We've made components for other people's toys for years, on our own lines and with our own toolroom. Now I want a toy with our name on it: a remote-control dancing robot for children from six up. It should drive, spin and dance to its own songs, light up two blue eyes, and react to clapping. Yellow and black, please, with a beige lower face. Children also want to change its pose: the head should look at least 40° to each side, elbows should bend at least 70°, and the arms should go overhead. Plan for 100,000 a year, leaving our works for no more than €12 each. We'd rather make parts than buy them.

The carton gives you 330 mm height, 220 mm width and 135 mm depth with the arms hanging. Keep it under 700 g so a six-year-old can carry it. It plays on tables and hard floors, at 80 mm/s or better, and mustn't fall over when the surface is tilted 8° in any direction. Our handset is finished and sends infrared at 38 kHz, so the robot has to hear it from in front and from behind. Electrically it joins the rest of our range: 3.7 V, 3.2 W on average in play, half an hour per charge, charged from an ordinary 5 V USB-C lead.

It will be treated badly. Hands and head have to take the 67 N pull from ASTM F963, and somebody will pick it up by one leg and shake it. The battery must be out of a child's reach as IEC 62115 wants: a tool to open it, and no loose screw afterwards.

---

## What a child does to it

- **Starting:** 700 g reaching 0.1 m/s in 0.1 s needs 0.7 N. Shared by two axles with 24 mm tyres, that is 0.35 N × 12 mm = 4 mN·m each.
- **Pull on a hand:** with the arm straight, the fingertip is 129 mm from the shoulder bearing. 67 N there gives 8.6 N·m.
- **Shaken by one leg:** about 6 N of toy hangs some 45 mm beyond the hip. Doubled for the shaking, that is 0.5 N·m.
- **Energy:** 3.2 W × 0.5 h = 1.6 Wh.

## Two motors, not nine

| Question | Chosen | Rejected |
|---|---|---|
| Dancing | Wheels in each boot, driven separately | Walking: the weight must move over one foot before the other can lift, which takes several more powered joints |
| Posing | Neck, shoulders, elbows and wrists set by hand | Seven more motors with gears, drivers and wires, against a €12 cost |
| Reduction near 117:1 | Worm and two spur stages | Spur gears alone: five stages at 2.6:1 |
| Colour | A moulding for each colour | Painting and masking 100,000 faces a year |

The left and right boots share one gearbox, sole and wheel design, which saves moulds.

## A drive that fits in a boot

A size 130 motor stands upright and turns a single-start worm. The ratio is 18 × 26/10 × 25/10 = 117. From 9,000 rpm the axle turns at 77 rpm, and 24 mm tyres give 97 mm/s. The motor's 0.6 mN·m becomes 0.6 × 117 × 0.38 = 27 mN·m, against the 4 needed. The 38% efficiency is an estimate for greased plastic gears.

The worm's lead angle is only 5.7°, so it should hold at rest without a brake, if friction in the greased mesh stays above about 0.1; that is to be tested. It would also hold against a child, so a spring-loaded toothed clutch joins the output gear to the axle. It should slip near 60 mN·m, or 5 N at the tyres of one boot. On a smooth floor the tyres skid first. The clutch is for a child who presses down while pushing, or twists a wheel.

Nylon and acetal alternate at every mesh. The compound gears run on 2 mm steel shafts, and the axle runs on 2.5 mm journals directly in the acetal gearbox. At 77 rpm, ball bearings would add only cost.

## Keeping a big head upright

The centre of mass is estimated at 123 mm above the floor. The driven axle and the free front roller are 55 mm apart. Each boot carries two steel plates, 34 × 19 × 2 mm and 10 g each, which lower the centre by about 7 mm in all.

The heels reach about 26 mm behind the axle and clear the floor by 2 mm. A toy that rocks back is caught after about 4.5°.

## Joints that are set, and joints that are locked

Greased O-rings give neck, shoulders and elbows their drag. An arm of about 45 g needs at most 57 mN·m at the shoulder, even with all its mass at the fingertip. The ring should give 100 mN·m or more.

- **Neck:** it stops at ±45°, because wires pass through it.
- **Shoulder:** no wire passes it, so it has no stop that could shear. Its 15 mm stub turns in a 3.2 mm wall, with a 19.6 mm flange trapped inside.
- **Elbow and wrist:** they stop at 0 and 80°, and at ±90°.
- **Hip and knee:** they are keyed. Free ones would let the head fold the legs and lift the wheels off the floor. A 14 × 13 mm hip key lies in two pelvis ribs. The knee has a pin and a tongue held in a deck 10 mm below it.

## Eyes, ears and voice

Two blue lamps shine into white cups behind stepped diffusers. A black mask round them lets infrared through to the front receiver. A second receiver looks out of the back of the head. The microphone sits behind a 2 mm hole in the face plate, and a 36 mm speaker faces slots at the rear.

## Battery and wires

A 3.7 V, 550 mAh cell holds 2.0 Wh. It lies in the back with charger, controller and motor bridges on one board in front of it. Switch and USB-C socket stand on that board and reach through the shell.

Nine wires run up the neck's 16 mm bore, which also passes their plug. Two run down each leg, where no joint flexes them. The arms have none. There are no hoses.

## What each piece is made of

| Pieces | Material | Process and what it asks |
|---|---|---|
| Helmet, ear caps, trunk, leg shells, light housing, face plate, soles, wheels, small holders | ABS | Injection moulding; halves part on one plane, with drafted walls and ribs |
| Shells of upper arms and forearms | PA6 with 30% glass | Injection moulding; parted like the ABS halves, in hardened moulds because glass wears them |
| Visor, eye mask | PC | Injection moulding; parted on the curve of the pane |
| Eye diffusers | Blue PS | Injection moulding |
| Gearbox, worm wheel, output gear, roller, neck post | Acetal | Injection moulding; a slide for the neck's bore |
| Worm, middle gear, clutch dog | PA6 | Injection moulding; a slide for the worm's bore |
| Hands, tyres | TPE | Injection moulding; tyres stripped off the core |
| Microphone sleeve | Silicone | Rubber moulding |
| Pins, shafts, axles | C10C steel | Cold heading; the axle's 5 mm flange is upset |
| Ballast | DC01 steel | Stamping, then zinc |
| Clutch spring | Spring steel | Coiling |
| Pads | Foam | Die cutting |
| Circuit boards | FR4 | Etching and reflow soldering |

At 100,000 a year the moulds are spread thinly. Motors, cell, electronic parts, O-rings, clips and screws are bought.

## Closing it and opening it again

1. Gearbox and roller stand in seats on the sole, so the boot halves can close round them and the wired thigh.
2. Forearms close round the hands, and upper arms round the forearms.
3. The front helmet is loaded from behind, then closed round ear caps and neck post.
4. The trunk lies on its back. Legs and head drop in, their wires are plugged in, and the arms follow. Chest and front pelvis close it.
5. Cell and door go in last.

Shell screws enter from behind, and boot screws from the outer side, so a boot opens with its leg in place.

## Check against the brief

The model that follows doesn't have neck seats, shoulder walls, elbow stops, wrists and hips proven for the 67 N pull yet, and can't be released without them.

| Target | Verdict |
|---|---|
| 330 × 220 × 135 mm | Met: about 300 × 200 × 121 with the elbows bent about 42°, so that the forearms hang; straight elbows spread the arms to over 270 |
| Under 700 g | To be weighed: the pieces add up to about 640 g |
| 80 mm/s | Met with 3.7 V at the motor: 97; to be tested on an emptying cell |
| 8° tilt | To be tested: estimates are 10.8° forward, 13° back and at least atan(32.5 / 123) = 15° sideways. The worst pose, both arms held forward, must be worked out first; the ballast may have to move back |
| 3.7 V, 3.2 W, half an hour | 2.0 Wh / 3.2 W = 38 min from a new cell; average draw to be tested |
| Head 40°, elbows 70°, arms overhead | Head met: 45°. Elbows met: 80°, once the arm is swung clear of the body. Overhead missed: the arms turn all round with the elbow straight, but the hands stay below the top of the head. Reaching over it takes forearms about 50 mm longer, which would drag on the floor when they hang: is beside the head enough for you? |
| 67 N pull | Head to be tested: about 19 MPa at the neck's ring groove, but the ABS trunk roof and helmet floor that hold the neck must be worked out too. Hands missed: the arms' groove and lug are sized for it, but the shoulder walls, elbow stops and soft wrists aren't. Legs missed too, see below |
| Shaken by a leg | To be tested; the hip key bears on its ribs at about 2 MPa |
| Handset, front and rear | Receivers face both ways; range to be tested |
| USB-C charging | Socket provided and charger planned on the board; charging to be tested |
| Songs, lit eyes, clapping | Speaker, lamps and microphone provided; loudness and hearing to be tested |
| Colours | Met: yellow, black and beige mouldings |
| IEC 62115 door | Screwdriver needed, captive screw provided; certification to be tested |
| €12 | Not costed: parts, moulds and assembly must be priced before release; served by two motors, shared boot parts and no paint |

Of the weak spots, the first two and the last must be mended; the other two are to be worked out:

- **Arms:** a fingertip pull puts 8.6 N·m on the 198 mm³ section at the shoulder's ring groove, or 44 MPa. That is about the yield of ABS. Flange and collar take a share, but I don't count on it. The elbow lug sees 23 MPa if its halves act as one, and 46 if they slide. Upper arms and forearms are therefore moulded in nylon with 30% glass, which bears about 100 MPa even when moist. The shoulder's ABS wall takes the same 8.6 N·m, so it must be worked out for that, then pass the pull together with the arms. The same goes for the elbow's stop, which takes 67 N × 84 mm / 7 mm = 800 N, and for the hand's soft flange, which laps its wrist hole by 1.3 mm. The nylon costs more and, being 30% denser than ABS, adds 2 × 24.3 g × 0.3 = 15 g.
- **Legs:** they are sized for shaking, not for the 67 N pull. Across a boot that would put 6.5 N·m into the hip, thirteen times its design load. A torn hip leaves sharp edges, so its key and ribs must be worked out for that load and pulled too; they may grow heavier.
- **Slopes:** facing downhill near 8°, the rear tyres carry little weight and the toy may creep. Drag on the front rollers would hold it; how much is to be worked out.
- **Spinning:** the front rollers scrub sideways. Whether the drive overcomes that must be calculated, then tried; if it doesn't, castors must replace them.
- **Shoulder:** with a bent elbow, the forearm can meet the helmet. The elbows must sit further out, as far as the carton allows.

design.py (build123d, millimetres) builds the pieces and their assembly, and ends with product, the parts list, where each made piece names the folder of its shop programs. Its other words: bodies: what moves as one, the first standing still; joins: how the copies of a body hold; joints: a tree, each at 0 in the pose drawn; holds_by: the pair that keeps a setting, or hand, or load; flexible: thin and springy; stops: copies that meet at the end of a range; couples: gears, screws, belts and cables; rolls: how it runs on the floor; cables: drawn only; order: each copy with the way it comes from, and how far; show: about six seconds of the product at work; set: formed after fitting; along: threaded on before the wire is fixed; in_place: wound, tied or threaded where it sits; yearly: how many are made in a year; spec: the ratings, loads, sizes and flows of such a product; turn: leaves its place by turning; drives: what moves each axis; tools: tool points with their payload. Part 1 of 3:

FILE: design.py
"""Remote-controlled dancing toy robot: a geared drive in each boot, hand-posed head and arms, lit eyes and sound.

+x is the robot's left and -y its front. Head, trunk and leg pieces keep their heights above the floor;
arm pieces are built round shoulder and elbow. A side of -1 is the front or inner half, +1 the rear or outer.
"""
import math
from bisect import bisect
from functools import cache
from itertools import accumulate, pairwise

from build123d import *


# ---- Moulding and screws
DRAFT, RIB_DRAFT = 1.5, 0.6
PLAY, LEAD_IN = 0.15, 0.2
LINE_W, LINE_DEPTH = 1.0, 0.6
RELIEF, LIP_H = 0.9, 1.5
BIG, SMALL = 2.6, 2.3  # tapping screws
PILOT = 0.8  # of the screw's diameter
SEAT = 1.6  # plastic under a screw's head
SPIGOT = 1.2  # a boss stands this far in the end of its well
RING_CORD, RING_GROOVE, RING_SQUEEZE = 1.5, 2.0, 0.25  # greased O-rings give the hand-set joints their friction
PIN_D, PIN_L, PIN_KNURL, PIN_GRIP, PIN_PLAY = 3.0, 22.0, 5.0, 0.04, 0.15

# ---- Head. Rows: place along the loft, the two edges in the parting plane, depth, fullness. Depths
HELMET_HALF = [(12, 169, 300, 60, 2.4), (24, 172, 297, 57.5, 2.4), (35, 176.5, 292.5, 53, 2.4), (44, 184, 287, 47, 2.3), (51, 196, 280, 39.5, 2.2), (56, 208, 273, 31.5, 2.1), (60, 217.5, 266.5, 24.5, 2.0)]
HELMET_ROWS = (*((-x, *rest) for x, *rest in HELMET_HALF[::-1]), *HELMET_HALF)
HELMET_WALL = 2.2
HEAD_POSE = 3
VISOR_WINDOW = [(0, 276.4, 300), (40.5, 273.6, 13), (41, 231.5, 9), (0, 229.8, 400)]
BEZEL, BEZEL_H = [(0, 279.6, 300), (44, 276.8, 16), (44.6, 228.9, 11), (0, 227.1, 400)], 0.8
FACE_WINDOW = [(0, 225.8, 400), (39, 227.7, 1), (37.6, 207, 60), (34.2, 191.5, 12), (0, 188, 130)]
CREST = [(0, 297, 70), (23.5, 292.2, 1.5), (25, 310), (0, 312)]
CREST_DEPTH = 1.1
CHEEK_LINE = [(50.4, 275), (51.8, 243, 150), (49, 217, 80), (44.6, 197.6)]
JAW_LINE, EAR_LINE = [(45, 199.4), (35.6, 195)], [(50.2, 268), (57, 263.8)]
TEMPLE_LINE = [(54.6, 269), (56, 260, 30), (56, 224, 40), (54, 212)]
CHIN_SLOT = [(11.6, 174.6), (14.4, 179.2), (26, 181, 20), (36, 185.4), (36.6, 183.6), (26.4, 179, 20), (15.8, 177.2), (13.8, 174)]
NUB = (46.6, 282.7)  # root of the small spur on the left temple
EAR_X, EAR_Z = 60, 242
EAR_STEPS = [(21.3, 56), (21.1, 61.2), (19.4, 62.6), (18.4, 62.7), (17.6, 64.4), (15.6, 65.3), (14.8, 65.4), (13.6, 67.4), (11.5, 68.2)]  # radius, x
EAR_BUMP = (5.5, 7.0, 70.6)  # above the ear's middle, radius, x of its top
EAR_WALL, EAR_FLANGE, EAR_FLAT, EAR_RIB_Z = 1.8, 23.4, 22.2, (-8, -4, 0, 4, 8)
EYE_X, EYE_Z, EYE_D = 18.8, 253, 31.5
IRIS, PUPIL, EYE_STEP = (18.4, 252.4, 27), (16.6, 249.8, 18), 0.6  # x, z, diameter
PINHOLE_Z, PINHOLE_D = 199.5, 2.0
GLAZING_LAP = 1.6  # flange behind each window
VISOR_AT, FACE_AT = (1.2, 2.3, 3.7), (0.7, 2.3, 3.5)  # front, flange and back, under the helmet's skin
MASK_AT, EYE_AT = (3.8, 5.2), (3.9, 5.3, 6.6)
HOUSING_Y, HOUSING_T = -27, 1.8
HOUSING_PLATE, HOUSING_RIB = [(0, 273), (34, 272, 6), (51, 252, 3), (51, 240, 3), (48, 210.8, 3), (20, 206.8, 20), (0, 206.5)], (80, 9)
HOUSING_SCREWS, FACE_SCREWS, FACE_SEAT = [(46.5, 249), (-46.5, 249), (44.5, 215), (-44.5, 215)], [(16, 214), (-16, 214)], -43
LAMP_HOLE = 7.0
RECEIVER, RECEIVER_DOME, RECEIVER_LEADS = (6.8, 7.4, 3.3), (4.6, 1.9), (5.8, 2)  # VS1838B: its case, its lens, and the room for its bent leads
FRONT_RECEIVER, REAR_RECEIVER = (-49.2, 236), (53, 268)  # y of the back, z of the lens: close behind the eye mask, and in a pod on the back of the helmet
RECEIVER_WALL, POD_FACE, SEAT_GRIP = 1.3, 1.0, 0.02
EYE_BOARD, EYE_BOARD_Y, EYE_BOARD_Z = (62, 26), -19.6, 259
EYE_BOARD_HOLES = [(27, 6), (-27, 6)]
MIC_D, MIC_H, SLEEVE_D, SLEEVE_H, SLEEVE_Y = 6.0, 2.7, 8.0, 3.8, -46.2
SPEAKER_D, SPEAKER_RIM, SPEAKER_H, MAGNET_D, SPEAKER_Y, SPEAKER_Z = 36, 2.5, 6, 17, 52, 238
CLAMP_SPAN, CLAMP_T, CLAMP_ARM, SPEAKER_PAD = 48, 1.8, 6, (15, 1.5)
CLAMP_Y = SPEAKER_Y - SPEAKER_H - 1
GRILLE = [(-10, 16), (-5, 25), (0, 28), (5, 25), (10, 16)]  # height and length of each slot
HELMET_SCREWS, HELMET_SEAT = [(32, 283), (-32, 283), (44.5, 203), (-44.5, 203)], -17

# ---- Neck
NECK_D, NECK_FLANGE, NECK_BORE, NECK_RING, NECK_KEY = 22, 29, 16.4, 20, 3  # the loom's plug passes the bore
NECK_PAD = (168.6, 172.4)  # the helmet's floor
COLLAR_PAD = (163.6, 167)  # the torso's roof
NECK_FOOT, NECK_TOP = COLLAR_PAD[0] - 3, NECK_PAD[1] + 3.7
NECK_LUG, NECK_LUG_W, NECK_LUG_H, NECK_RIB, NECK_SWING = 18.5, 7, 2.6, (8, 11.4), 45

# ---- Trunk. Depths
TORSO_ROWS = ((106, -35, 35, 29.5, 2.6), (117, -37.5, 37.5, 31.5, 2.6), (126, -42, 42, 33.5, 2.7), (138, -42, 42, 35, 2.8), (150, -41.5, 41.5, 33, 2.8), (158, -39.5, 39.5, 27.5, 2.8), (161, -35, 35, 21, 2.6))
COLLAR_ROWS = ((153, -34, 34, 15, 2.8), (162, -35.6, 35.6, 16.5, 3), (166, -35, 35, 16, 3), (166.6, -29, 29, 13, 2.8))
FIN_ROWS = ((28, 150, 160, 19, 2.3), (37, 146.5, 163.5, 21, 2.3), (44, 149.5, 165, 17.5, 2.3), (50, 156.5, 166.2, 13.5, 2.3), (56.5, 160.4, 167.6, 8.5, 2.2), (59, 163.8, 167.4, 4.5, 2.2))
FIN_ROOM = ((26, 152, 158, 16.5, 2.3), (37, 148.8, 161.4, 18.8, 2.3), (43.2, 151, 162.9, 15.5, 2.3), (49, 157.6, 164, 11.5, 2.3), (55.5, 162.4, 165.2, 6, 2.2))
TORSO_WALL, NECK_RING_R = 2.0, 17.5
WAIST_Z, WAIST_R = 110.3, 108
BREAST_PLATE = [(0, 124), (7.9, 124.2), (11.6, 134, 20), (13.2, 159), (0, 159.2)]
RIB_LINE = [(-37, 129), (-30.3, 122.6, 14), (-15, 120, 80), (15, 120, 80), (30.3, 122.6, 14), (37, 129)]
BUCKLE_LINE = [(-13.4, 119.2), (-7, 112.6, 8), (7, 112.6, 8), (13.4, 119.2)]
BELT_LINE = [(16, 115), (27, 117.6, 40), (35.4, 123.6)]
FLANK_LINE = [(30.6, 125), (31.2, 137, 100), (31.8, 153)]
STUD = (24.7, 138, 9)  # x, z, diameter
KNOB = (43.5, 130.4, 3.0)  # x, z, radius
SHOULDER_X, SHOULDER_Z = 59.3, 144.3
SOCKET_R, SOCKET_END = 10.5, 45  # the shoulder boss
SOCKET_X = (38.4, 41.6)  # the wall behind it, in which the arm turns
TORSO_SCREWS, TORSO_SEAT = [(30, 150), (-30, 150), (30, 123.5), (-30, 123.5)], -12
PACK = [(0, 158.2), (26, 158, 6), (26, 115.5, 5), (0, 115.3)]  # the back's battery hump
PACK_Y = 36
BAY = (-20.5, 16.5, 118.8, 144.8)
BAY_Y, BAY_WALL = 24.4, 1.6
DOOR, DOOR_T, DOOR_SCREW = (-21.8, 23.8, 117.5, 146.1), 1.6, (19.6, 132)
CUP_D, CUP_SEAT, CUP_FOOT = 7.4, PACK_Y - 2.1, PACK_Y - 3.5  # the door's screw lies sunk in a cup
CAPTIVE_D, CAPTIVE_L, CAPTIVE_THREAD, CAPTIVE_NECK, CAPTIVE_HOLE = 2, 8, 3, 1.4, 1.6  # M2: its neck stays in the door's hole, which is narrower than its thread
NUT, NUT_Y, NUT_BOSS = (4, 1.6), 28, (6.2, 7, 25.2)  # ISO 4032 M2; the face that it bears on; width, height and end of its boss
STAKE_LIP = 0.8  # the end of that boss is heat-staked over the nut
HOOK_W, HOOK_L, GRIP_X, GRIP_PITCH, GRIP_LINES = 10, 1.8, 12, 2.5, 3
CELL, CELL_X, PAD = (30, 8, 25), -5.2, (24, 18, 3)  # 802528 pouch cell with its protection board
PANEL, PANEL_Y = (-16, 16, 147.8, 155.6), 30  # recess for switch and socket
BOARD_T, BOARD_CORNER, BOARD_HOLE = 1.2, 2, 2.7
MAIN_BOARD, MAIN_BOARD_Y, MAIN_BOARD_Z = (49, 38), 19.6, 137
MAIN_BOARD_HOLES, MAIN_BOARD_RESTS = [(19.3, 14), (-19.3, 14), (21.1, -13.7)], [(-15, -8), (6, -3.5)]  # the third screw takes the push of the cell's plug
SWITCH_AT, USB_AT = (-8, 14.7), (8, 14.7)  # on the main board
SWITCH, SWITCH_PITCH, SWITCH_KNOB, SWITCH_TRAVEL = (12.7, 6.6, 6.5), 4.7, 3.9, 2.2  # SS12D10
SOCKETS = {2: (3.9, 4.5, 6, 8), 1.25: (3, 3.2, 4.2, 5.7)}  # JST PH and PicoBlade by pitch: length beyond the pins, width, height, height when plugged
MAIN_SOCKETS = {"head": (0, 0.5), "left": (20.2, -6), "right": (-19, -15), "cell": (13.3, -10.5)}  # middles of their bodies
EYE_SOCKETS = {"head": (0, -8), "speaker": (16, 7), "microphone": (-16, 7), "front": (11, -8), "rear": (6, 7)}
LEG_WIRE_X, LEG_WIRE_HOLE = 19.7, 4.2
PELVIS_ROWS = ((82.6, -9, 9, 7, 2.2), (84.5, -20, 20, 15, 2.3), (87.5, -26, 26, 19.5, 2.5), (94, -31.5, 31.5, 24.5, 2.6), (102, -35, 35, 27.5, 2.6), (110, -36, 36, 29, 2.6), (121, -37, 37, 30, 2.6))
PELVIS_WALL = 2.0
CROTCH = (90.5, 10.5)  # centre height, radius
VENT, VENT_BARS = (12.5, 101.6, 14.4), (-3.2, 0, 3.2)  # x, z, diameter; heights of its grooves
PELVIS_SCREWS, PELVIS_SEAT, GUSSET = [(7, 99), (-7, 99)], -13.7, 9
WAIST_PLUG, WAIST_DEPTH = [(-14.5, 118), (14.5, 118), (14.5, 91.5, 5), (-14.5, 91.5, 5)], 15  # the box under the torso that the pelvis's screw wells run through

# ---- Arms
BALL_R, ARM_R, ARM_WALL = 14.5, 12.2, 1.8
ARM_SPREAD, UPPER_ARM_L = 42, 31
CHEEK_R, CHEEK_Y, LUG_R, LUG_T = 8.8, 12.8, 9.3, 4.2
STUB_D, STUB_BORE, STUB_FLANGE, STUB_COLLAR, STUB_RING, STUB_END = 15, 7, 19.6, 17.4, 13, 35.3
ELBOW_LINE = [(11.8, -22), (20.4, -14, 1.5), (24.6, -14)]
ELBOW_RANGE, WRIST_SWING = (0, 80), 90
ELBOW_RING, RING_SEAT, ELBOW_HUB, STOP_W, STOP_WALL = 4, 0.8, 4.8, 5.4, 1.5
ARM_SCREW, ARM_SEAT, FOREARM_SEAT, FOREARM_SCREWS = 13.5, -3, -6, [(0, -22), (0, -35)]
LID_RIB = (6.6, 8, -19, -10)  # under the elbow's lug
FOREARM_TOP, WRIST_Z = -11.5, -47.5
FOREARM_ROWS = ((WRIST_Z, -18.2, 18.2, 18.2, 2.1), (-33, -18.4, 18.4, 18.4, 2.1), (-21, -17.8, 17.8, 17.8, 2.1), (-15, -15.2, 15.2, 15.2, 2.1), (FOREARM_TOP, -10.2, 10.2, 10.2, 2.1))
GUARD_ROWS = ((-45, -22.3, 4, 13.5, 2.6), (-32, -21, 4, 13, 2.6), (-21, -19.2, 4, 11.5, 2.5), (-16.5, -13, 2, 7, 2.3))
SCOOP = [(0, -12.6), (7.6, -12.8), (7.8, -24.5, 7), (0, -24.7)]
PISTON, PISTON_DOTS = (-8.6, 12, -12.2, -17.2), [(-2.6, -14.6), (0, -14.6), (2.6, -14.6)]  # y, diameter, from z, to z
FOREARM_LINES = [[(-7, -28), (14, -28)], [(-7, -43), (14, -43)]]
WRIST_R, WRIST_FLANGE, FLANGE_T, WRIST_BORE = 14.1, 15.6, 1.8, 11.8
WRIST_PLAY, WRIST_GRIP, WRIST_RIBS = 0.2, 0.3, 4  # soft ribs rub in the forearm
PALM = [(17.2, -47.8), (17.2, -53, 12), (12.5, -62, 9), (0, -63)]
WRIST_TOP = WRIST_Z + ARM_WALL + 0.3 + FLANGE_T
PLUG_H, PLUG_WALL, PLUG_KEY, PLUG_LUG, LUG_W = 5.5, 1.4, 0.9, 3.2, 3
FINGER_R = 3.6
FINGERS = [(-15, [(-1, -53), (-7.5, -63), (-14, -70)]), (-7, [(0.5, -61), (-3.5, -70.5), (-11.5, -77)]), (1.2, [(1.5, -62), (1, -72), (-4.5, -80.5)]), (9.4, [(2, -60), (3, -71), (-0.5, -81)])]  # y, then x and z of each knuckle; the thumb first
POSE = {1: (10, 47), -1: (-12, 35)}  # left, right: shoulder forward, elbow bent

# ---- Legs, about the middle of the left boot
LEG_X, HIP_Z, KNEE_Z, THIGH_WALL = 32.5, 97.5, 68, 1.6
HIP_R, HIP_FACES = 12, (-5.6, 11.2)
SHANK_ROWS = ((74.1, -7.5, 7.5, 8, 3), (75.8, -10.8, 10.2, 10, 3), (78.5, -11, 10.5, 10.3, 3), (81, -9.2, 8.4, 8.6, 3), (83, -7.6, 8.2, 8.2, 3), (86, -5, 8.2, 8.2, 3), (92, -4.6, 8.2, 8, 3))
SHANK_RIB = ((81.2, -0.4), (82.4, 0.8), (83.9, 0.8), (85.1, -0.4))  # height, relief
SHANK_LINE, TONGUE_LINE = [(-7, 79.6), (7, 79.6)], 72
TONGUE, DECK_T = (5.9, 7, 56.8), 1.8  # half width, half depth and lower end; a deck in the boot holds that end
HIP_KEY, HIP_RIB, INNER_RIB = (92, 105, 7), (24.4, 26.6), (15.1, 17.1)  # the key's foot, top and half depth; the pelvis ribs that it lies in
THIGH_SCREW, THIGH_SEAT = (4, 99), -2
BOOT_ROWS = ((2, -44, 47.5, 22, 3, 4.4), (6, -46.5, 48, 22.5, 3, 4.2), (15, -46.5, 46, 23, 3, 3.8), (23, -43, 41.5, 23.6, 3, 3.4), (28.5, -33, 35, 24.2, 3, 3), (35, -28, 29.5, 24, 2.9, 2.9), (44, -25.5, 26.5, 22.8, 2.8, 2.8), (60, -23.5, 25.5, 20.8, 2.8, 2.8), (77, -22, 25, 19, 2.8, 2.8))  # the heel catches the toy when it rocks back
BOOT_WALL = 2.0
BOOT_TOP = [(-60, 81), (0, 65.6, 60), (60, 57.5)]
KNEE_R, KNEE_X = 5.9, 13.3
SHIN_PLATE, INSTEP_PLATE, SHIN_BAND = (46.8, 68.8, 6), (34, 43.2, 2.8), (47.6, 53.6)  # from z, to z, how far it reaches outward
TOE_ROWS = ((6, -45.6, -26, 12, 3.5), (8.5, -48, -26, 14.2, 3.5), (16, -47.9, -26, 14.2, 3.5), (23.5, -44.6, -22, 14.2, 3.5), (27.4, -38.4, -20, 13.6, 3.5), (28.4, -32, -20, 11, 3.5))
ANKLE_LINE, TOE_LINE = (44.6, 26), (31.2, 8.5)  # z, how far it reaches to each side
ANKLE_BOSS, ANKLE_DISC = (0, 28.5, 6.8, 27), (-6, 14, 10.5, 25.8)  # y, z, radius, x of its face
BOOT_SCREWS, BOOT_SEAT = [(18.3, 50), (21.5, 32.5), (-17.5, 23.5)], -5  # from the outer side, so that a boot opens with the leg in place
SOLE = [(0, -41.2), (15, -40.6, 9), (17.3, -24, 20), (17.3, 34, 5), (0, 34.4)]
SOLE_Z, SOLE_T, RAIL, RAIL_Z = 2, 1.6, (15.9, 18.8, -20, 10), (4.4, 5.8)
CHOCKS, CHOCK_Z, BOX_CHEEK, ROLLER_FORK = (4, 28.3), 9, (1.5, 5, 11), (7.4, 8.9, 5.6, 7.5)  # the sole's seats for gearbox and roller
BOOT_SOCKET, BOOT_SOCKET_X = (-15.3, 44), (-12, -5, -1)  # y, z; the foot of its wire slot, its seat and its mouth
BALLAST, BALLAST_T, BALLAST_Y, BALLAST_Z, BALLAST_HOLE, BALLAST_HOLES = (34, 19), 2, -16.6, 10.4, 3, [(9, 0), (-9, 0)]

# ---- Boot drive; its gears, bearings and clutch run in silicone grease
MODULE, WORM_WHEEL, PINION, MIDDLE_GEAR, OUTPUT_GEAR = 0.5, 18, 10, 26, 25  # 117 to 1; the worm wheel's rim passes the middle pinion by 1.1
WORM_D, WORM_L, MESH_PLAY, LONG_TOOTH = 5, 10, 0.05, 1.1
LEAD = math.pi * MODULE
SHAFT_D, SHAFT_L = 2, 17
SHAFT_BORE, SHAFT_SEAT, ROLLER_BORE, HUB_BORE = 2.15, 2.25, 2.3, SHAFT_D - 0.03  # hubs are pressed on knurls
WHEEL_D, RIM_D, WHEEL_X, AXLE, AXLE_L = 24, 19, (10, 15), (22, 12), 30
JOURNAL_D, JOURNAL_BORE, DOG_SEAT, AXLE_FLANGE, AXLE_FLOAT = 2.5, 2.65, 3, 5, 0.2  # the axle steps down from its flange, so that no bore crosses another's knurl
HUB_D, WEB, SPOKES, TYRE_STRETCH = 5, 1.5, 6, 0.6
RIM_LUGS, RIM_LUG = 8, (0.8, 3, 1.6)  # high, long, wide: they lie in pockets of the tyre, and hold it round the rim and across it
ROLLER_D, ROLLER_W, ROLLER_AT, ROLLER_SHAFT_L = 12, 14, (-33, 6), 28
MIDDLE_WAY, WORM_WHEEL_WAY = 164, 128  # from shaft to shaft, degrees from +y
BOX_IN, BOX_OUT, BOX_WALL = 7.7, 9.4, 1.25
MOTOR, MOTOR_SHAFT, MOTOR_Z, MOTOR_TABS = (15, 20, 25), 9.5, 28.6, [(2.6, -3), (2.6, 3)]  # size 130: over the flats, over the round, length
BOX_SCREWS, BOX_PEGS, BOX_PEG_D = [(-7.2, 19.5), (15.4, 42.5), (33.6, 12)], [(1, 47), (1, 15)], 3
WORM_WHEEL_X, MIDDLE_X, GEAR_HUB = (-1.25, 1.25, 3.8, 6.7), (-3, 1.6, 4.6, 6.7), 6.4  # teeth, hub and teeth of each compound gear
OUTPUT_X, DOG_X = (-2.2, 0.9), (0.9, 3.1, 4)  # the dog's face, its back, and the back of the axle's flange
CLUTCH_R, CLUTCH_TEETH, CLUTCH_H, CLUTCH_FLANK = (2.6, 4.5), 6, 0.5, 50  # with the gear's drag on pinion and axle it slips at 60 mN m (48 to 75 for a friction of 0.1 to 0.2)
SPRING_D, SPRING_WIRE, SPRING_COILS, SPRING_FREE, SPRING_X = 3.8, 0.5, 3.5, 5.9, -6.3
WASHER, CLIP = (2.7, 6, 0.5), (2, 5, 0.4)  # ISO 7089 M2.5, and a JIS B 2804 E-ring of size 2: bore, outside, thickness
CLIP_X = SPRING_X - WASHER[2] - CLIP[2]
CLIP_GROOVE = (CLIP_X - 0.1, CLIP_X + CLIP[2])
AXLE_KNURLS = [(-14.5, -10.5), (DOG_X[0] + 0.4, DOG_X[1] - 0.1), (10.5, 14.5)]


def step(start, length, degrees):
    return start[0] + length * math.cos(math.radians(degrees)), start[1] + length * math.sin(math.radians(degrees))


MIDDLE_AT = step(AXLE, MODULE * (PINION + OUTPUT_GEAR) / 2 + MESH_PLAY, MIDDLE_WAY)
WORM_WHEEL_AT = step(MIDDLE_AT, MODULE * (PINION + MIDDLE_GEAR) / 2 + MESH_PLAY, WORM_WHEEL_WAY)
MOTOR_Y = WORM_WHEEL_AT[0] - (MODULE * WORM_WHEEL + WORM_D) / 2 - MESH_PLAY
WORM_Z = MOTOR_Z - 1.9 - WORM_L
ELBOW, ARM_SCREW_AT = (step((0, 0), far, ARM_SPREAD - 90) for far in (UPPER_ARM_L, ARM_SCREW))


# ---------------------------------------------------------------- Forms that the pieces are built from
LEAN = math.tan(math.radians(DRAFT))
STANDING = (Align.CENTER, Align.CENTER, Align.MIN)
SKETCH = {"x": Plane.YZ, "y": Plane.XZ, "z": Plane.XY}  # outlines are (y, z), (x, z) and (x, y)


def level(axis, at):
    return SKETCH[axis].offset(-at if axis == "y" else at)


def both(half):
    """A symmetric outline from its right half."""
    return [*half, *((-c[0], *c[1:]) for c in half[::-1] if c[0])]


def flipped(corners, hand):
    return [(hand * c[0], *c[1:]) for c in corners]


def rect(u0, u1, v0, v1, r=0):
    return [(u, v, r) if r else (u, v) for u, v in ((u0, v0), (u1, v0), (u1, v1), (u0, v1))]


def centred(at, wide, high, r=0):
    return rect(at[0] - wide / 2, at[0] + wide / 2, at[1] - high / 2, at[1] + high / 2, r)


def band(line, width=LINE_W):
    """The outline of a strip along a line."""
    spots = [Vector(c[0], c[1]) for c in line]
    ways = [(b - a).normalized() for a, b in pairwise(spots)]
    mitres = [(a + b) / (1 + a.dot(b)) * (width / 2) for a, b in zip(ways[:1] + ways, ways + ways[-1:])]
    left, right = ([(p.X - s * m.Y, p.Y + s * m.X, *c[2:]) for p, m, c in zip(spots, mitres, line)] for s in (1, -1))
    return left + right[::-1]


def edges_of(corners, grow, closed=True):
    """The lines and arcs of an outline through corners (u, v) or (u, v, radius), moved outward by grow."""
    spots = [Vector(c[0], c[1]) for c in corners]
    turn = math.copysign(1, sum(a.cross(b).Z for a, b in pairwise(spots + spots[:1])))
    bends = []
    for before, spot, after, corner in zip(spots[-1:] + spots, spots, spots[1:] + spots[:1], corners):
        come, go = (spot - before).normalized(), (after - spot).normalized()
        half = math.atan2(come.cross(go).Z, come.dot(go)) * turn / 2
        out = (come + go if abs(half) < 1.57 else go).normalized().cross(Vector(0, 0, turn))
        spot, sign = spot + out * (grow / math.cos(half)), math.copysign(1, half)
        r = max(corner[2] + sign * grow, 0.2) if len(corner) > 2 else 0
        reach = r * abs(math.tan(half))
        bends.append((spot - come * reach, spot - out * (sign * r * (1 / math.cos(half) - 1)), spot + go * reach))
    edges = []
    for bend, following in pairwise(bends + bends[:1] * closed):
        if (bend[0] - bend[2]).length > 1e-6:
            edges.append(Edge.make_three_point_arc(*bend))
        edges.append(Edge.make_line(bend[2], following[0]))
    return edges


def outline(corners, grow=0.0):
    return Wire(edges_of(corners, grow))


def prism(corners, axis, start, end, draft=0.0, grow=0.0):
    """An outline drawn along an axis; it has its size at start and narrows by the draft toward end."""
    if not draft:
        return Solid.extrude(level(axis, start) * Face(outline(corners, grow)), level(axis, end).origin - level(axis, start).origin)
    shrink = abs(end - start) * math.tan(math.radians(draft))
    return Solid.make_loft([level(axis, start) * outline(corners, grow), level(axis, end) * outline(corners, grow - shrink)], ruled=True)


def turned(profile, axis="z", at=(0, 0)):
    """A body of revolution from corners (radius, place along the axis[, fillet])."""
    along, origin = Vector(*(float(axis == a) for a in "xyz")), SKETCH[axis].from_local_coords(at)
    across = Vector(0.6, 0, 0.8) if axis == "y" else Vector(0, 0, 1) if axis == "x" else Vector(1, 0, 0)
    return Solid.revolve(Plane(origin, across, across.cross(along)) * Face(outline(profile)), 360, Axis(origin, along))


def rod(axis, at, start, end, d, draft=0.0):
    """A round pin of diameter d at start, narrowing by the draft toward end."""
    return turned([(0, start), (d / 2, start), (d / 2 - abs(end - start) * math.tan(math.radians(draft)), end), (0, end)], axis, at)


def ball(at, r):
    return Solid.make_sphere(r, Plane(at, (0.6, 0, 0.8), (0, 1, 0)))


def block(x0, x1, y0, y1, z0, z1):
    return Solid.make_box(abs(x1 - x0), abs(y1 - y0), abs(z1 - z0), Plane((min(x0, x1), min(y0, y1), min(z0, z1))))


def half_space(side, axis="y", start=0):
    return prism(rect(-400, 400, -400, 400), axis, start, side * 400)


def joined(first, *others):
    return first.fuse(*others) if others else first


def common(shape, other):
    return Compound(shape.intersect(other).solids())


def section(at, low, high, depth, full_low, full_high, tilt):
    """Half a section of a skin: an arch from low to high that leans in from the parting plane."""
    mid, half, fine = (low + high) / 2, (high - low) / 2, []
    for k in range(201):
        c, s, full = math.cos(k * math.pi / 200), math.sin(k * math.pi / 200), full_high if k < 100 else full_low
        r = (abs(c) ** full + abs(s) ** full) ** (-1 / full)
        fine.append((mid + (half - LEAN * depth * r * s) * r * c, depth * r * s * (0 < k < 200)))
    run = [0, *accumulate(math.dist(a, b) for a, b in pairwise(fine))]
    points = [between(run, fine, run[-1] * k / 12) for k in range(13)]
    ways = [Vector(tilt * way, -LEAN, way).normalized() * (run[-1] / 12) for way in (1, -1)]
    return Edge.make_spline([(at + tilt * h, u, h) for u, h in points], ways, parameters=list(range(13)), scale=False)


def between(places, values, place):
    k = min(max(bisect(places, place), 1), len(places) - 1)
    t = (place - places[k - 1]) / (places[k] - places[k - 1])
    return [a + (b - a) * t for a, b in zip(values[k - 1], values[k])]


@cache
def flowing(rows, grow):
    """Close rows on the smooth curves that the given rows guide, moved outward by grow."""
    rows = [(*r, r[-1])[:6] for r in rows]
    for _ in range(4):
        rows = [rows[0], *(between((0, 1), pair, t) for pair in pairwise(rows) for t in (0.25, 0.75)), rows[-1]]
    places, guides = [r[0] for r in rows], []
    for column, out in ((1, -1), (2, 1), (3, 1)):
        slopes = [math.atan2(b[column] - a[column], b[0] - a[0]) for a, b in zip(rows[:1] + rows, rows[1:] + rows[-1:])]
        moved = [(r[0] - out * grow * math.sin(s), r[column] + out * grow * math.cos(s)) for r, s in zip(rows, slopes)]
        moved = [m for k, m in enumerate(moved) if all(m[0] > earlier[0] for earlier in moved[:k])]
        guides.append(([m[0] for m in moved], moved))
    steps = [places[0] - grow + (places[-1] - places[0] + 2 * grow) * k / 200 for k in range(201)]
    return [(s, *(between(*g, s)[1] for g in guides), *between(places, rows, min(max(s, places[0]), places[-1]))[4:]) for s in steps]


def row_at(rows, grow, place):
    fine = flowing(rows, grow)
    return between([r[0] for r in fine], fine, place)


def rise(rows, grow, place, across):
    """How far a skin stands from the parting plane at a point."""
    _, low, high, depth, full, _ = row_at(rows, grow, place)
    height = 0
    for _ in range(6):
        share = abs(across - (low + high) / 2) / ((high - low) / 2 - LEAN * height)
        height = depth * max(1 - share**full, 0.001) ** (1 / full)
    return height


def half_body(arches, along, pull, side, ruled=False):
    """The solid under a loft of arches, laid along an axis and standing on the parting plane."""
    shell = Shell.make_loft([Wire([a]) for a in arches], ruled)
    rims = [e for e in shell.edges() if abs((e @ 0.5).Z) < 1e-4]
    across = sorted((e for e in shell.edges() if abs((e @ 0.5).Z) > 1e-4), key=lambda e: (e @ 0).X)
    ends = [(e, Edge.make_line(e @ 0, e @ 1)) for e in (across[0], across[-1])]
    solid = Solid(Shell([*shell.faces(), *(Face(Wire(end)) for end in ends), Face(Wire(rims + [chord for _, chord in ends]))]))
    x_dir, z_dir = (Vector(*(float(name == a) for a in "xyz")) for name in (along, pull))
    way = 1 if sum(z_dir.cross(x_dir)) > 0 else -1
    solid = Plane((0, 0, 0), x_dir, z_dir * way) * solid
    return solid if way == side else solid.mirror(SKETCH[pull])


@cache
def skin(rows, along, pull, side, grow=0.0):
    """One half of a sculpted body, lofted through its rows; grow moves its skin outward."""
    fine, count = flowing(rows, grow), min(2 * len(rows) + 5, 23)
    run = [0, *accumulate(math.hypot(b[0] - a[0], max(abs(b[c] - a[c]) for c in (1, 2, 3))) for a, b in pairwise(fine))]
    return half_body([section(*between(run, fine, run[-1] * k / (count - 1)), 0.6 * LEAN * (1 - 2 * k / (count - 1))) for k in range(count)], along, pull, side)


def belt(rows, along, pull, side, levels):
    """A stretch of a skin whose relief changes from one (place, grow) to the next."""
    return half_body([section(*row_at(rows, grow, place), 0) for place, grow in levels], along, pull, side, ruled=True)


def stamp(rows, along, shape, height, base=0.0):
    """The bevelled tool for a relief on the front of a skin. shape: corners, or (x, z, diameter); a negative height sinks it."""
    way, bevel = math.copysign(0.3, height), abs(height) + 0.4

    def laid(inset, grow):
        if isinstance(shape, tuple):
            strokes = [[step(shape, shape[2] / 2 - inset, a + 30 * k) for k in range(7)] for a in (20, 200)]
        else:
            strokes = [[tuple(e @ (k / n))[:2] for k in range(n + 1)] for e in edges_of(shape, -inset) for n in [2 + int(e.length / 7)]]
        return [[(x, -rise(rows, grow, *((x, z) if along == "x" else (z, x))), z) for x, z in stroke] for stroke in strokes]

    wide, narrow = laid(-0.2, base - way), laid(bevel - 0.2, base + height + way)
    depths = [p[1] for stroke in wide + narrow for p in stroke]
    foot, tip = (max(depths) + 0.5, min(depths) - 0.5)[:: 1 if height > 0 else -1]
    flat = lambda strokes, y: [[(x, y, z) for x, _, z in stroke] for stroke in strokes]
    curve = lambda stroke: Edge.make_spline(stroke, parameters=list(range(len(stroke))))
    return Solid.make_loft([Wire([curve(stroke) for stroke in strokes]) for strokes in (flat(wide, foot), wide, narrow, flat(narrow, tip))], ruled=True)


def groove(rows, along, line, base=0.0):
    """The tool for a V-shaped panel line on the front of a skin."""
    path = Wire(edges_of(line, 0, closed=False))
    count = 2 + int(path.length / 3.5)
    on = lambda p, grow: (p.X, -rise(rows, base + grow, *((p.X, p.Y) if along == "x" else (p.Y, p.X))), p.Y)
    stations = [(path @ (k / count), (path % (k / count)).cross(Vector(0, 0, LINE_W * 0.8))) for k in range(count + 1)]
    return Solid.make_loft([Wire.make_polygon([on(p - side, 0.35), on(p, -LINE_DEPTH), on(p + side, 0.35)]) for p, side in stations])


def raised(body, shapes):
    """What the shapes cover of a skin that has been moved outward."""
    return common(body, joined(*shapes))


def sunk(body, shapes):
    """What the shapes hold outside a skin that has been moved inward."""
    return joined(*shapes).cut(body)


def ring_bore(ring):
    return ring + 2 * (RING_CORD - RING_SQUEEZE)


def boss_d(screw):
    return screw + 2.7


def well_d(screw):
    return screw + 3.0


def boss(axis, at, seat, root, screw):
    """A screw boss from its seat back to its root, cored to the pilot size, with a lead-in."""
    way, r, pilot = math.copysign(1, root - seat), boss_d(screw) / 2, PILOT * screw / 2 + 0.02
    lean = abs(root - seat) * math.tan(math.radians(RIB_DRAFT))
    return turned([(pilot + 0.3, seat), (r - 0.3, seat), (r, seat + way * 0.3), (r + lean, root), (pilot - lean, root), (pilot, seat + way * 0.3)], axis, at)


def well(axis, at, seat, root, screw):
    """The tube of a screw well, whose end takes the boss."""
    way, r = math.copysign(1, root - seat), well_d(screw) / 2 + 1.2
    cup, lean = boss_d(screw) / 2 + 0.1, abs(root - seat) * math.tan(math.radians(RIB_DRAFT))
    return turned([(0, seat), (cup, seat), (cup + 0.2, seat - way * SPIGOT), (r, seat - way * SPIGOT), (r + lean, root), (0, root)], axis, at)


def well_bore(axis, at, seat, root, screw, grow=0.0):
    way, r, clear = math.copysign(1, root - seat), well_d(screw) / 2 + grow, screw / 2 + PLAY
    lean = abs(root - seat) * math.tan(math.radians(RIB_DRAFT))
    return turned([(0, seat), (clear, seat), (clear, seat + way * SEAT), (r, seat + way * SEAT), (r + lean, root), (0, root)], axis, at)


def inside(clip, side, shapes, axis="y"):
    """Bosses and ribs, trimmed where they run into the wall; past the parting plane they stand free."""
    return common(joined(*shapes), clip.fuse(half_space(-side, axis)))


def lip(outer, inner, side, axis="y", limit=None):
    """The rim between two skins, drawn LIP_H toward side."""
    rims = [body.faces().filter_by(SKETCH[axis]).sort_by(SortBy.AREA)[-1] for body in (outer, inner)]
    ring = Compound([Solid.extrude(face, level(axis, side * LIP_H).origin) for face in rims[0].cut(rims[1]).faces()])
    return common(ring, limit) if limit else ring


def mirrored(piece):
    with BuildPart() as other:
        add(piece)
        mirror(about=Plane.YZ, mode=Mode.REPLACE)
    return other.part


# ---------------------------------------------------------------- Head
def helmet_skin(side, grow=0.0):
    return skin(HELMET_ROWS, "x", "y", side, grow)


def layer(near, far, shape):
    """The part of a shape that lies between two depths under the helmet's face."""
    return common(helmet_skin(-1, -near), shape).cut(helmet_skin(-1, -far))


def helmet_notches(side):
    """Seats of the neck and the ear caps, half in each shell."""
    return [rod("z", (0, 0), NECK_PAD[0] - 4, NECK_PAD[1] + 0.5, ring_bore(NECK_RING)), *(rod("x", (0, EAR_Z), h * (EAR_X - 3), h * (EAR_X + 4), 2 * (EAR_STEPS[0][0] + PLAY)) for h in (1, -1))]


@cache
def helmet_shell(side):
    """What the two helmet halves share: wall, crest, neck floor with its stops, ear seats and screw posts."""
    far, pad, swing = side * 70, NECK_PAD, math.radians(NECK_SWING)
    flange = (EAR_STEPS[0][1] - 0.5, EAR_X - HELMET_WALL)
    with BuildPart() as shell:
        add(helmet_skin(side))
        add(common(turned([(0, pad[0]), (ring_bore(NECK_RING) / 2 - 1, pad[0]), (16.5, pad[0] + 0.2), (18.5, pad[0] + 3), (0, pad[0] + 3)]), half_space(side)))
        lining = sunk(helmet_skin(side, -HELMET_WALL - CREST_DEPTH), [prism(both(CREST), "y", 0, far, -1, HELMET_WALL)])  # the wall keeps its thickness under the crest
        add(helmet_skin(side, -HELMET_WALL).cut(prism(rect(-40, 40, pad[1] - 20, pad[1]), "y", 0, far, -RIB_DRAFT), lining), mode=Mode.SUBTRACT)
        add(sunk(helmet_skin(side, -CREST_DEPTH), [prism(both(CREST), "y", 0, far, -1)]).cut(half_space(-side, "y", -side)), mode=Mode.SUBTRACT)
        beyond = [*((x, side * (x * math.sin(swing) + NECK_LUG_W / 2) / math.cos(swing)) for x in (0, 20)), (0, side * 50)]
        ribs = [common(prism(flipped(rect(*NECK_RIB, pad[1] - 3, NECK_TOP), h), "y", side * 10, side * 34, -RIB_DRAFT), prism(flipped(beyond, h), "z", 160, 180)) for h in (1, -1)]  # each meets a lug of the neck post face to face
        for h in (1, -1):  # fingers behind each ear cap's flange
            for z in (EAR_Z + up for up in EAR_RIB_Z):
                finger = prism(flipped(rect(flange[0] - 3.2, EAR_X, z - 0.6, z + 0.6), h), "y", side * 16, side * 40, -RIB_DRAFT)
                ribs.append(finger.cut(block(h * (flange[0] + 0.4), h * 70, 0, side * (EAR_FLAT + 0.1), z - 2, z + 2)))
        posts = [(boss if side < 0 else well)("y", at, HELMET_SEAT, side * 45, BIG) for at in HELMET_SCREWS]
        add(inside(helmet_skin(side, -1.6), side, ribs + posts))
        add(helmet_notches(side), mode=Mode.SUBTRACT)
    return shell.part


def helmet_lip(side):
    """The tongue on the front half and its rebate in the rear, between neck, ears and crest."""
    near, far = (1.2, 2.15) if side < 0 else (1.05, 2.8)
    more = 0 if side < 0 else 0.4
    limit = Compound([block(h * (x0 - more), h * (x1 + more), -5, 5, z0, z1) for h in (1, -1) for x0, x1, z0, z1 in ((28, 54, 242, 310), (24, 55, 160, 241))])
    return lip(helmet_skin(-1, -near), helmet_skin(-1, -far), 1, limit=limit)


def helmet_windows():
    return [prism(both(window), "y", -25, -70, -0.6, -0.25) for window in (VISOR_WINDOW, FACE_WINDOW)]


def make_front_helmet():
    with BuildPart() as helmet:
        add(helmet_shell(-1))
        add(layer(-BEZEL_H, 1.6, stamp(HELMET_ROWS, "x", both(BEZEL), BEZEL_H)))
        add(helmet_windows(), mode=Mode.SUBTRACT)
        add(sunk(helmet_skin(-1, -RELIEF), [prism(flipped(CHIN_SLOT, h), "y", -3, -50, -1) for h in (1, -1)]), mode=Mode.SUBTRACT)
        add(inside(helmet_skin(-1, -1.6), -1, [boss("y", at, HOUSING_Y, -50, BIG) for at in HOUSING_SCREWS]))
        add(helmet_lip(-1))
        add([groove(HELMET_ROWS, "x", flipped(line, h)) for h in (1, -1) for line in (CHEEK_LINE, TEMPLE_LINE)], mode=Mode.SUBTRACT)
        add([groove(HELMET_ROWS, "x", flipped(line, h), 0.1) for h in (1, -1) for line in (JAW_LINE, EAR_LINE)], mode=Mode.SUBTRACT)
    return helmet.part


def receiver_room(z, r=0):
    """The outline round an infrared receiver and its leads."""
    wide, high, _ = RECEIVER
    return rect(-wide / 2, wide / 2, z - high / 2 - RECEIVER_LEADS[1], z + high / 2, r)


def receiver_pocket(z, start, end):
    """It grips the receiver's case, and has a slot below for the leads."""
    (wide, high, _), (span, drop) = RECEIVER, RECEIVER_LEADS
    return prism(both([(wide / 2, z + high / 2), (wide / 2, z - high / 2), (span / 2, z - high / 2), (span / 2, z - high / 2 - drop)]), "y", start, end, -RIB_DRAFT, -SEAT_GRIP)


def make_rear_helmet():
    seat, rim = SPEAKER_D / 2 + PLAY, SPEAKER_Y - SPEAKER_RIM
    ring = turned([(seat + 0.3, rim), (seat + 1.3, rim), (seat + 1.5, 62), (seat - 1.5, 62), (seat - 1.3, SPEAKER_Y), (seat, SPEAKER_Y)], "y", (0, SPEAKER_Z))
    posts = [boss("y", (h * CLAMP_SPAN / 2, SPEAKER_Z), CLAMP_Y, 62, SMALL) for h in (1, -1)]
    back, z = REAR_RECEIVER
    face = back + RECEIVER[2]
    with BuildPart() as helmet:
        add(helmet_shell(1))
        add(prism(receiver_room(z, 0.4), "y", face + POD_FACE, back - 2, -DRAFT, RECEIVER_WALL))  # the rear receiver's pod
        add([receiver_pocket(z, face, CLAMP_Y), rod("y", (0, z), face, face + POD_FACE, RECEIVER_DOME[0] + 2 * PLAY)], mode=Mode.SUBTRACT)
        add(inside(helmet_skin(1, -1.6), 1, [ring, *posts]))
        add([well_bore("y", at, HELMET_SEAT, 50, BIG) for at in HELMET_SCREWS], mode=Mode.SUBTRACT)
        add([prism(centred((0, SPEAKER_Z + z), long, 2, 0.9), "y", 54, 64, -1) for z, long in GRILLE], mode=Mode.SUBTRACT)
        add(helmet_lip(1), mode=Mode.SUBTRACT)
        add(prism(band([NUB, step(NUB, 2.6, 50)], 1.6), "y", 0, 1.4))
    return helmet.part


def ear_body(grow=0.0):
    """The stepped cone of an ear cap with its bump, along z from the helmet's middle."""
    steps = EAR_STEPS if not grow else [(EAR_STEPS[0][0] + grow + 0.3, 50), *((r + grow * 0.9, x + grow * 0.7) for r, x in EAR_STEPS[1::3]), (EAR_STEPS[-1][0] + grow * 0.3, EAR_STEPS[-1][1] + grow)]
    up, r, top = EAR_BUMP
    bump = turned([(0, 65), (r + grow, 65), (r - 1.6 + grow, top + grow, 1.5), (0, top + grow)], "z", (0, up))
    return joined(turned([(0, steps[0][1]), *steps, (0, steps[-1][1])]), bump)


def make_ear_cap():
    with BuildPart() as cap:
        with BuildSketch(Plane.XY.offset(EAR_STEPS[0][1])):
            Circle(EAR_FLANGE)
            Rectangle(2 * EAR_FLAT, 2 * EAR_FLANGE + 2, mode=Mode.INTERSECT)  # flats key the cap
        extrude(amount=EAR_X - HELMET_WALL - 0.45 - EAR_STEPS[0][1])
        add(ear_body())
        add(ear_body(-EAR_WALL), mode=Mode.SUBTRACT)
    return cap.part


def glazing(window, depths):
    """A pane that fills a window of the helmet and laps behind its edge."""
    front, flange, back = depths
    pane = common(helmet_skin(-1, -front), prism(both(window), "y", -25, -70, 0, -PLAY - 0.15))
    lap = common(helmet_skin(-1, -flange), prism(both(window), "y", -20, -70, 0, GLAZING_LAP))
    return pane.fuse(lap).cut(helmet_skin(-1, -back))


def make_visor():
    with BuildPart() as visor:
        add(glazing(VISOR_WINDOW, VISOR_AT))
    return visor.part


def make_eye_mask():  # in black resin that lets infrared through to the receiver
    with BuildPart() as mask:
        add(layer(*MASK_AT, prism(both(VISOR_WINDOW), "y", -20, -70, 0, GLAZING_LAP)))
        with BuildSketch(Plane.XZ):
            with Locations((EYE_X, EYE_Z), (-EYE_X, EYE_Z)):
                Circle(EYE_D / 2 + PLAY)
        extrude(amount=70, mode=Mode.SUBTRACT)
    return mask.part


@cache
def make_left_eye():
    front, flange, back = EYE_AT
    disc = lambda x, z, d: rod("y", (x, z), -25, -70, d)
    with BuildPart() as eye:
        add(common(helmet_skin(-1, -front), disc(EYE_X, EYE_Z, EYE_D)))
        add(common(helmet_skin(-1, -flange), disc(EYE_X, EYE_Z, EYE_D + 3.4)))
        add(helmet_skin(-1, -back), mode=Mode.SUBTRACT)
        for circle, top in ((IRIS, front), (PUPIL, front + EYE_STEP)):
            add(sunk(helmet_skin(-1, -top - EYE_STEP), [stamp(HELMET_ROWS, "x", circle, -EYE_STEP, base=-top)]), mode=Mode.SUBTRACT)
    return eye.part


def make_right_eye():
    return mirrored(make_left_eye())


def receiver_post_bore(grow=0.0):
    seat, z = FRONT_RECEIVER
    return prism(receiver_room(z, 0.4), "y", seat + SEAT - grow, HOUSING_Y + HOUSING_T + 1, -RIB_DRAFT, grow)


def make_light_housing():
    back, r, (seat, lens) = HOUSING_Y + HOUSING_T, EYE_D / 2, FRONT_RECEIVER
    mouth, low = seat - RECEIVER[2] + 0.4, lens - RECEIVER[1] / 2 - RECEIVER_LEADS[1]
    cups = [turned([(r - 0.4, HOUSING_Y), (r + 1.7, HOUSING_Y), (r + 1.3, -58), (r, -58)], "y", (h * EYE_X, EYE_Z)) for h in (1, -1)]
    with BuildPart() as housing:
        add(prism(both(HOUSING_PLATE), "y", HOUSING_Y, back))
        add(common(joined(*cups), helmet_skin(-1, -EYE_AT[2] - 0.08)))
        add([well("y", at, FACE_SEAT, HOUSING_Y, SMALL) for at in FACE_SCREWS])
        add(prism(centred((0, FACE_SCREWS[0][1]), HOUSING_RIB[0], HOUSING_T), "y", HOUSING_Y, HOUSING_Y - HOUSING_RIB[1], RIB_DRAFT))
        add([boss("y", (x, EYE_BOARD_Z + z), EYE_BOARD_Y, back, SMALL) for x, z in EYE_BOARD_HOLES])
        add([well_bore("y", at, FACE_SEAT, back + 1, SMALL) for at in FACE_SCREWS], mode=Mode.SUBTRACT)
        add(prism(receiver_room(lens, 0.4), "y", mouth, HOUSING_Y, -RIB_DRAFT, RECEIVER_WALL))  # the front receiver's post; its plug passes the window in the seat
        add([receiver_post_bore(), receiver_pocket(lens, seat, mouth - 1), prism(centred((0, low + 1.7), RECEIVER_LEADS[0] - 0.1, 3.2), "y", seat, seat + SEAT)], mode=Mode.SUBTRACT)
        with BuildSketch(level("y", back)):
            with Locations((EYE_X, EYE_Z), (-EYE_X, EYE_Z)):
                Circle(LAMP_HOLE / 2)
            with Locations(*HOUSING_SCREWS):
                Circle(BIG / 2 + PLAY)
        extrude(amount=HOUSING_T, mode=Mode.SUBTRACT)
    return housing.part


def make_face_plate():
    r, mouth = SLEEVE_D / 2 - 0.1, SLEEVE_Y + SLEEVE_H
    pocket = turned([(r + 0.3, mouth), (r + 1.3, mouth), (r + 1.8, -60), (r - 1, -60), (r - 0.7, SLEEVE_Y), (r - 0.04, SLEEVE_Y), (r + 0.02, mouth - 0.4)], "y", (0, PINHOLE_Z))
    with BuildPart() as plate:
        add(glazing(FACE_WINDOW, FACE_AT))
        add(inside(helmet_skin(-1, -FACE_AT[1]), -1, [pocket, *(boss("y", at, FACE_SEAT, -62, SMALL) for at in FACE_SCREWS)]))
        add(turned([(0, SLEEVE_Y), (r - 1.4, SLEEVE_Y), (PINHOLE_D / 2, SLEEVE_Y - 4.8), (PINHOLE_D / 2, -62), (0, -62)], "y", (0, PINHOLE_Z)), mode=Mode.SUBTRACT)
    return plate.part


def make_microphone_sleeve():
    with BuildPart() as sleeve:
        Cylinder(SLEEVE_D / 2, SLEEVE_H, align=STANDING)
        chamfer(sleeve.edges().sort_by(Axis.Z)[0], 0.4)
        with Locations((0, 0, SLEEVE_H)):
            CounterBoreHole(MIC_D / 2 - 1, MIC_D / 2 - 0.1, MIC_H + 0.1)
    return sleeve.part


def make_speaker_clamp():  # its arm backs the rear receiver
    back, arm = REAR_RECEIVER[0], SPEAKER_Z - REAR_RECEIVER[1]
    with BuildPart() as clamp:
        with BuildSketch():
            SlotCenterToCenter(CLAMP_SPAN, 8)
            SlotCenterPoint((0, arm / 2), (0, arm), CLAMP_ARM)
            Circle(MAGNET_D / 2 + 2.4)
            with Locations((CLAMP_SPAN / 2, 0), (-CLAMP_SPAN / 2, 0)):
                Circle(SMALL / 2 + PLAY, mode=Mode.SUBTRACT)
        extrude(amount=-CLAMP_T)
        with BuildSketch():
            Circle(MAGNET_D / 2 + 1.5)
            Circle(MAGNET_D / 2 + 0.2, mode=Mode.SUBTRACT)
        extrude(amount=2.4, taper=2)
        with BuildSketch():
            with Locations((0, arm)):
                Rectangle(1.4, CLAMP_ARM - 2)
        extrude(amount=back - CLAMP_Y - 0.1, taper=1)
    return clamp.part


def make_speaker_pad():  # drawn free: it gives 0.5 against the magnet
    with BuildPart() as pad:
        Cylinder(SPEAKER_PAD[0] / 2, SPEAKER_PAD[1], align=STANDING)
    return pad.part

def neck_bore():
    return rod("z", (0, 0), NECK_FOOT, NECK_TOP, NECK_BORE, RIB_DRAFT)


def make_neck_post():
    r, flange, slope = NECK_D / 2, NECK_FLANGE / 2, 0.12
    low, high, ring, groove = COLLAR_PAD[0] - 0.2, NECK_PAD[1] + 0.2, sum(NECK_PAD) / 2, RING_GROOVE / 2
    with BuildPart() as post:
        with BuildSketch(Plane.XZ):
            Polygon((0, NECK_FOOT), (NECK_BORE / 2, NECK_FOOT), (flange, NECK_FOOT + 2 * slope), (flange, low - slope), (r, low),  # flange under the torso's roof
                    (r, COLLAR_PAD[1]), (flange, COLLAR_PAD[1] + slope), (flange, NECK_PAD[0] - slope), (r, NECK_PAD[0]),  # collar that the head rests on
                    (r, ring - groove - 0.05), (NECK_RING / 2, ring - groove), (NECK_RING / 2, ring + groove), (r, ring + groove + 0.05),  # groove of the friction ring
                    (r, high), (flange, high + slope), (flange, NECK_TOP - 2 * slope), (NECK_BORE / 2, NECK_TOP), (0, NECK_TOP), align=None)  # flange in the helmet
        revolve(axis=Axis.Z)
        with BuildSketch(Plane.XY.offset(NECK_TOP - 0.3)):  # two stop lugs
            Rectangle(2 * NECK_LUG, NECK_LUG_W)
        extrude(amount=-NECK_LUG_H)
        with BuildSketch(Plane.XY.offset(low - 0.5)):  # two keys
            Rectangle(NECK_FLANGE - 1, NECK_KEY)
        extrude(amount=COLLAR_PAD[1] - low + 1)
        add(neck_bore(), mode=Mode.SUBTRACT)
    return post.part


def bare_board(size, holes):
    with BuildPart() as board:
        with BuildSketch():
            RectangleRounded(*size, BOARD_CORNER)
            with Locations(*holes):
                Circle(BOARD_HOLE / 2, mode=Mode.SUBTRACT)
        extrude(amount=BOARD_T)
    return board.part


def make_eye_board():
    return bare_board(EYE_BOARD, EYE_BOARD_HOLES)


# ---------------------------------------------------------------- Trunk
def torso_skin(side, grow=0.0):
    rows = TORSO_ROWS if side < 0 else tuple((z, a, b, depth * 0.88, full) for z, a, b, depth, full in TORSO_ROWS)  # the back is flatter
    return skin(rows, "z", "y", side, grow)


def above_waist(side, grow=0.0):
    """All that lies above the curved waist seam."""
    return rod("y", (0, WAIST_Z + WAIST_R), -side * 5, side * 60, 2 * (WAIST_R + grow + 0.07), 0.8)


@cache
def torso_body(side, grow=0.0):
    """Chest or back with its collar, neck ring, fins, shoulder bosses and waist plug, as one solid."""
    hollow = grow <= -TORSO_WALL
    fin = skin(FIN_ROOM, "x", "y", side) if hollow else skin(FIN_ROWS, "x", "y", side, grow)
    roof, end = COLLAR_PAD[0] if hollow else COLLAR_PAD[1] + grow, SOCKET_END + grow
    socket = turned([(0, 33), (SOCKET_R + grow, 33), (SOCKET_R + grow, end - 0.1, 0.3), (STUB_D / 2, end), (0, end)], "x", (0, SHOULDER_Z))
    ring = turned([(0, 155), (NECK_RING_R + grow, 155), (NECK_RING_R + grow, roof - 0.25, 0.6), (NECK_D / 2, roof), (0, roof)])
    rounds = [common(shape, half_space(side)) for shape in ([ring] if hollow else [ring, socket, socket.mirror(Plane.YZ)])]
    body = torso_skin(side, grow).fuse(skin(COLLAR_ROWS, "z", "y", side, grow * (1.6 if hollow else 1)), fin, fin.mirror(Plane.YZ), *rounds)
    if side > 0:
        body = body.fuse(prism(both(PACK), "y", 14 - grow, PACK_Y + grow, DRAFT, grow))
    return common(body, above_waist(side, grow)).fuse(prism(WAIST_PLUG, "y", 0, side * (WAIST_DEPTH + grow), 1, grow))


def shoulder_walls(side):
    """The thick walls in which the arms turn; they run up through the fins."""
    return [prism(flipped(rect(*SOCKET_X, 115, 170), h), "y", 0, side * 25, -RIB_DRAFT) for h in (1, -1)]


def torso_notches(side):
    """Seats of neck and shoulders, and the ways for leg wires and pelvis wells."""
    (inner, outer), bore, collar = SOCKET_X, ring_bore(STUB_RING) / 2, STUB_COLLAR / 2 + 0.2
    stubs = [turned([(0, h * (inner - 1)), (bore, h * (inner - 1)), (bore, h * outer), (collar, h * (outer + 0.05)), (collar, h * 48), (0, h * 48)], "x", (0, SHOULDER_Z)) for h in (1, -1)]
    wires = [rod("z", (h * LEG_WIRE_X, 0), WAIST_Z - 1, WAIST_Z + 6, LEG_WIRE_HOLE) for h in (1, -1)]
    keys = block(-NECK_FLANGE / 2 + 0.3, NECK_FLANGE / 2 - 0.3, -NECK_KEY / 2 - 0.05, NECK_KEY / 2 + 0.05, COLLAR_PAD[0] - 1, COLLAR_PAD[1] + 1)
    tube = well_d(BIG) + 2.4 + 2 * (side * WAIST_DEPTH - PELVIS_SEAT + SPIGOT) * math.tan(math.radians(RIB_DRAFT))
    wells = [rod("y", at, side * (WAIST_DEPTH - 3), side * (WAIST_DEPTH + 1), tube + 0.2) for at in PELVIS_SCREWS]
    return [rod("z", (0, 0), COLLAR_PAD[0] - 1, COLLAR_PAD[1] + 1, NECK_D + 0.2), keys, *stubs, *wires, *wells]


def torso_lip(side):
    near, far = (1.05, 1.95) if side < 0 else (0.92, 2.6)
    limit = Compound([block(h * 30, h * 50, -5, 5, 120 - (side > 0) * 0.4, 127.5 + (side > 0) * 0.4) for h in (1, -1)])
    return lip(torso_skin(-1, -near), torso_skin(-1, -far), 1, limit=limit)


@cache
def torso_shell(side):
    x, z, r = KNOB
    with BuildPart() as shell:
        add(torso_body(side))
        add([common(turned([(0, h * 39.5), (r - 0.6, h * 39.5), (r - 0.6, h * (x - 1.4)), (r, h * x, 1.5), (r - 1, h * (x + r), 1.5), (0, h * (x + r))], "x", (0, z)), half_space(side)) for h in (1, -1)])
        add(torso_body(side, -TORSO_WALL).cut(*shoulder_walls(side)), mode=Mode.SUBTRACT)
        add(torso_notches(side), mode=Mode.SUBTRACT)
    return shell.part


def make_chest():
    x, z, d = STUD
    with BuildPart() as chest:
        add(torso_shell(-1))
        plates = [stamp(TORSO_ROWS, "z", shape, RELIEF) for shape in (both(BREAST_PLATE), (x, z, d), (-x, z, d))]
        add(raised(torso_skin(-1, RELIEF), plates).cut(torso_skin(-1, -1.2)))
        add(inside(torso_body(-1, -1.3), -1, [boss("y", at, TORSO_SEAT, -35, BIG) for at in TORSO_SCREWS]))
        add(torso_lip(-1))
        lines = (RIB_LINE, BUCKLE_LINE, *(flipped(line, h) for line in (BELT_LINE, FLANK_LINE) for h in (1, -1)))
        add([groove(TORSO_ROWS, "z", line) for line in lines], mode=Mode.SUBTRACT)
    return chest.part


def back_pockets(grow=0.0):
    """The cell's bay and the recess for switch and socket."""
    return [prism(rect(*BAY, 1), "y", BAY_Y - grow, PACK_Y + 1, -1, grow), prism(rect(*PANEL, 2), "y", PANEL_Y - grow, PACK_Y + 1, -1, grow)]


def hook_slot():
    z = DOOR_SCREW[1]
    under, edge, floor = PACK_Y - DOOR_T, DOOR[0] - PLAY, BAY_Y - BAY_WALL - 1
    return prism([(DOOR[0] - HOOK_L - 0.4, floor), (BAY[0] + 0.4, floor), (BAY[0] + 0.2, under + 0.1), (edge, under + 0.1), (edge, under - 0.45), (DOOR[0] - HOOK_L - 0.2, under - 0.45)], "z", z - HOOK_W / 2 - 0.3, z + HOOK_W / 2 + 0.3)


def on_board(at):
    return at[0], MAIN_BOARD_Z + at[1]


def hexagon(at, across):
    """Its flats face along x."""
    return [step(at, across / math.sqrt(3), 30 + 60 * k) for k in range(6)]


def nut_pocket():
    """The nut is pressed in from the inside, and the door's screw draws it against its seat."""
    seat, low = hexagon(DOOR_SCREW, NUT[0] - 2 * SEAT_GRIP), NUT_Y - NUT[1]
    return joined(prism(seat, "y", NUT_Y, low), prism(seat, "y", low, BAY_Y - BAY_WALL - 1, -2))
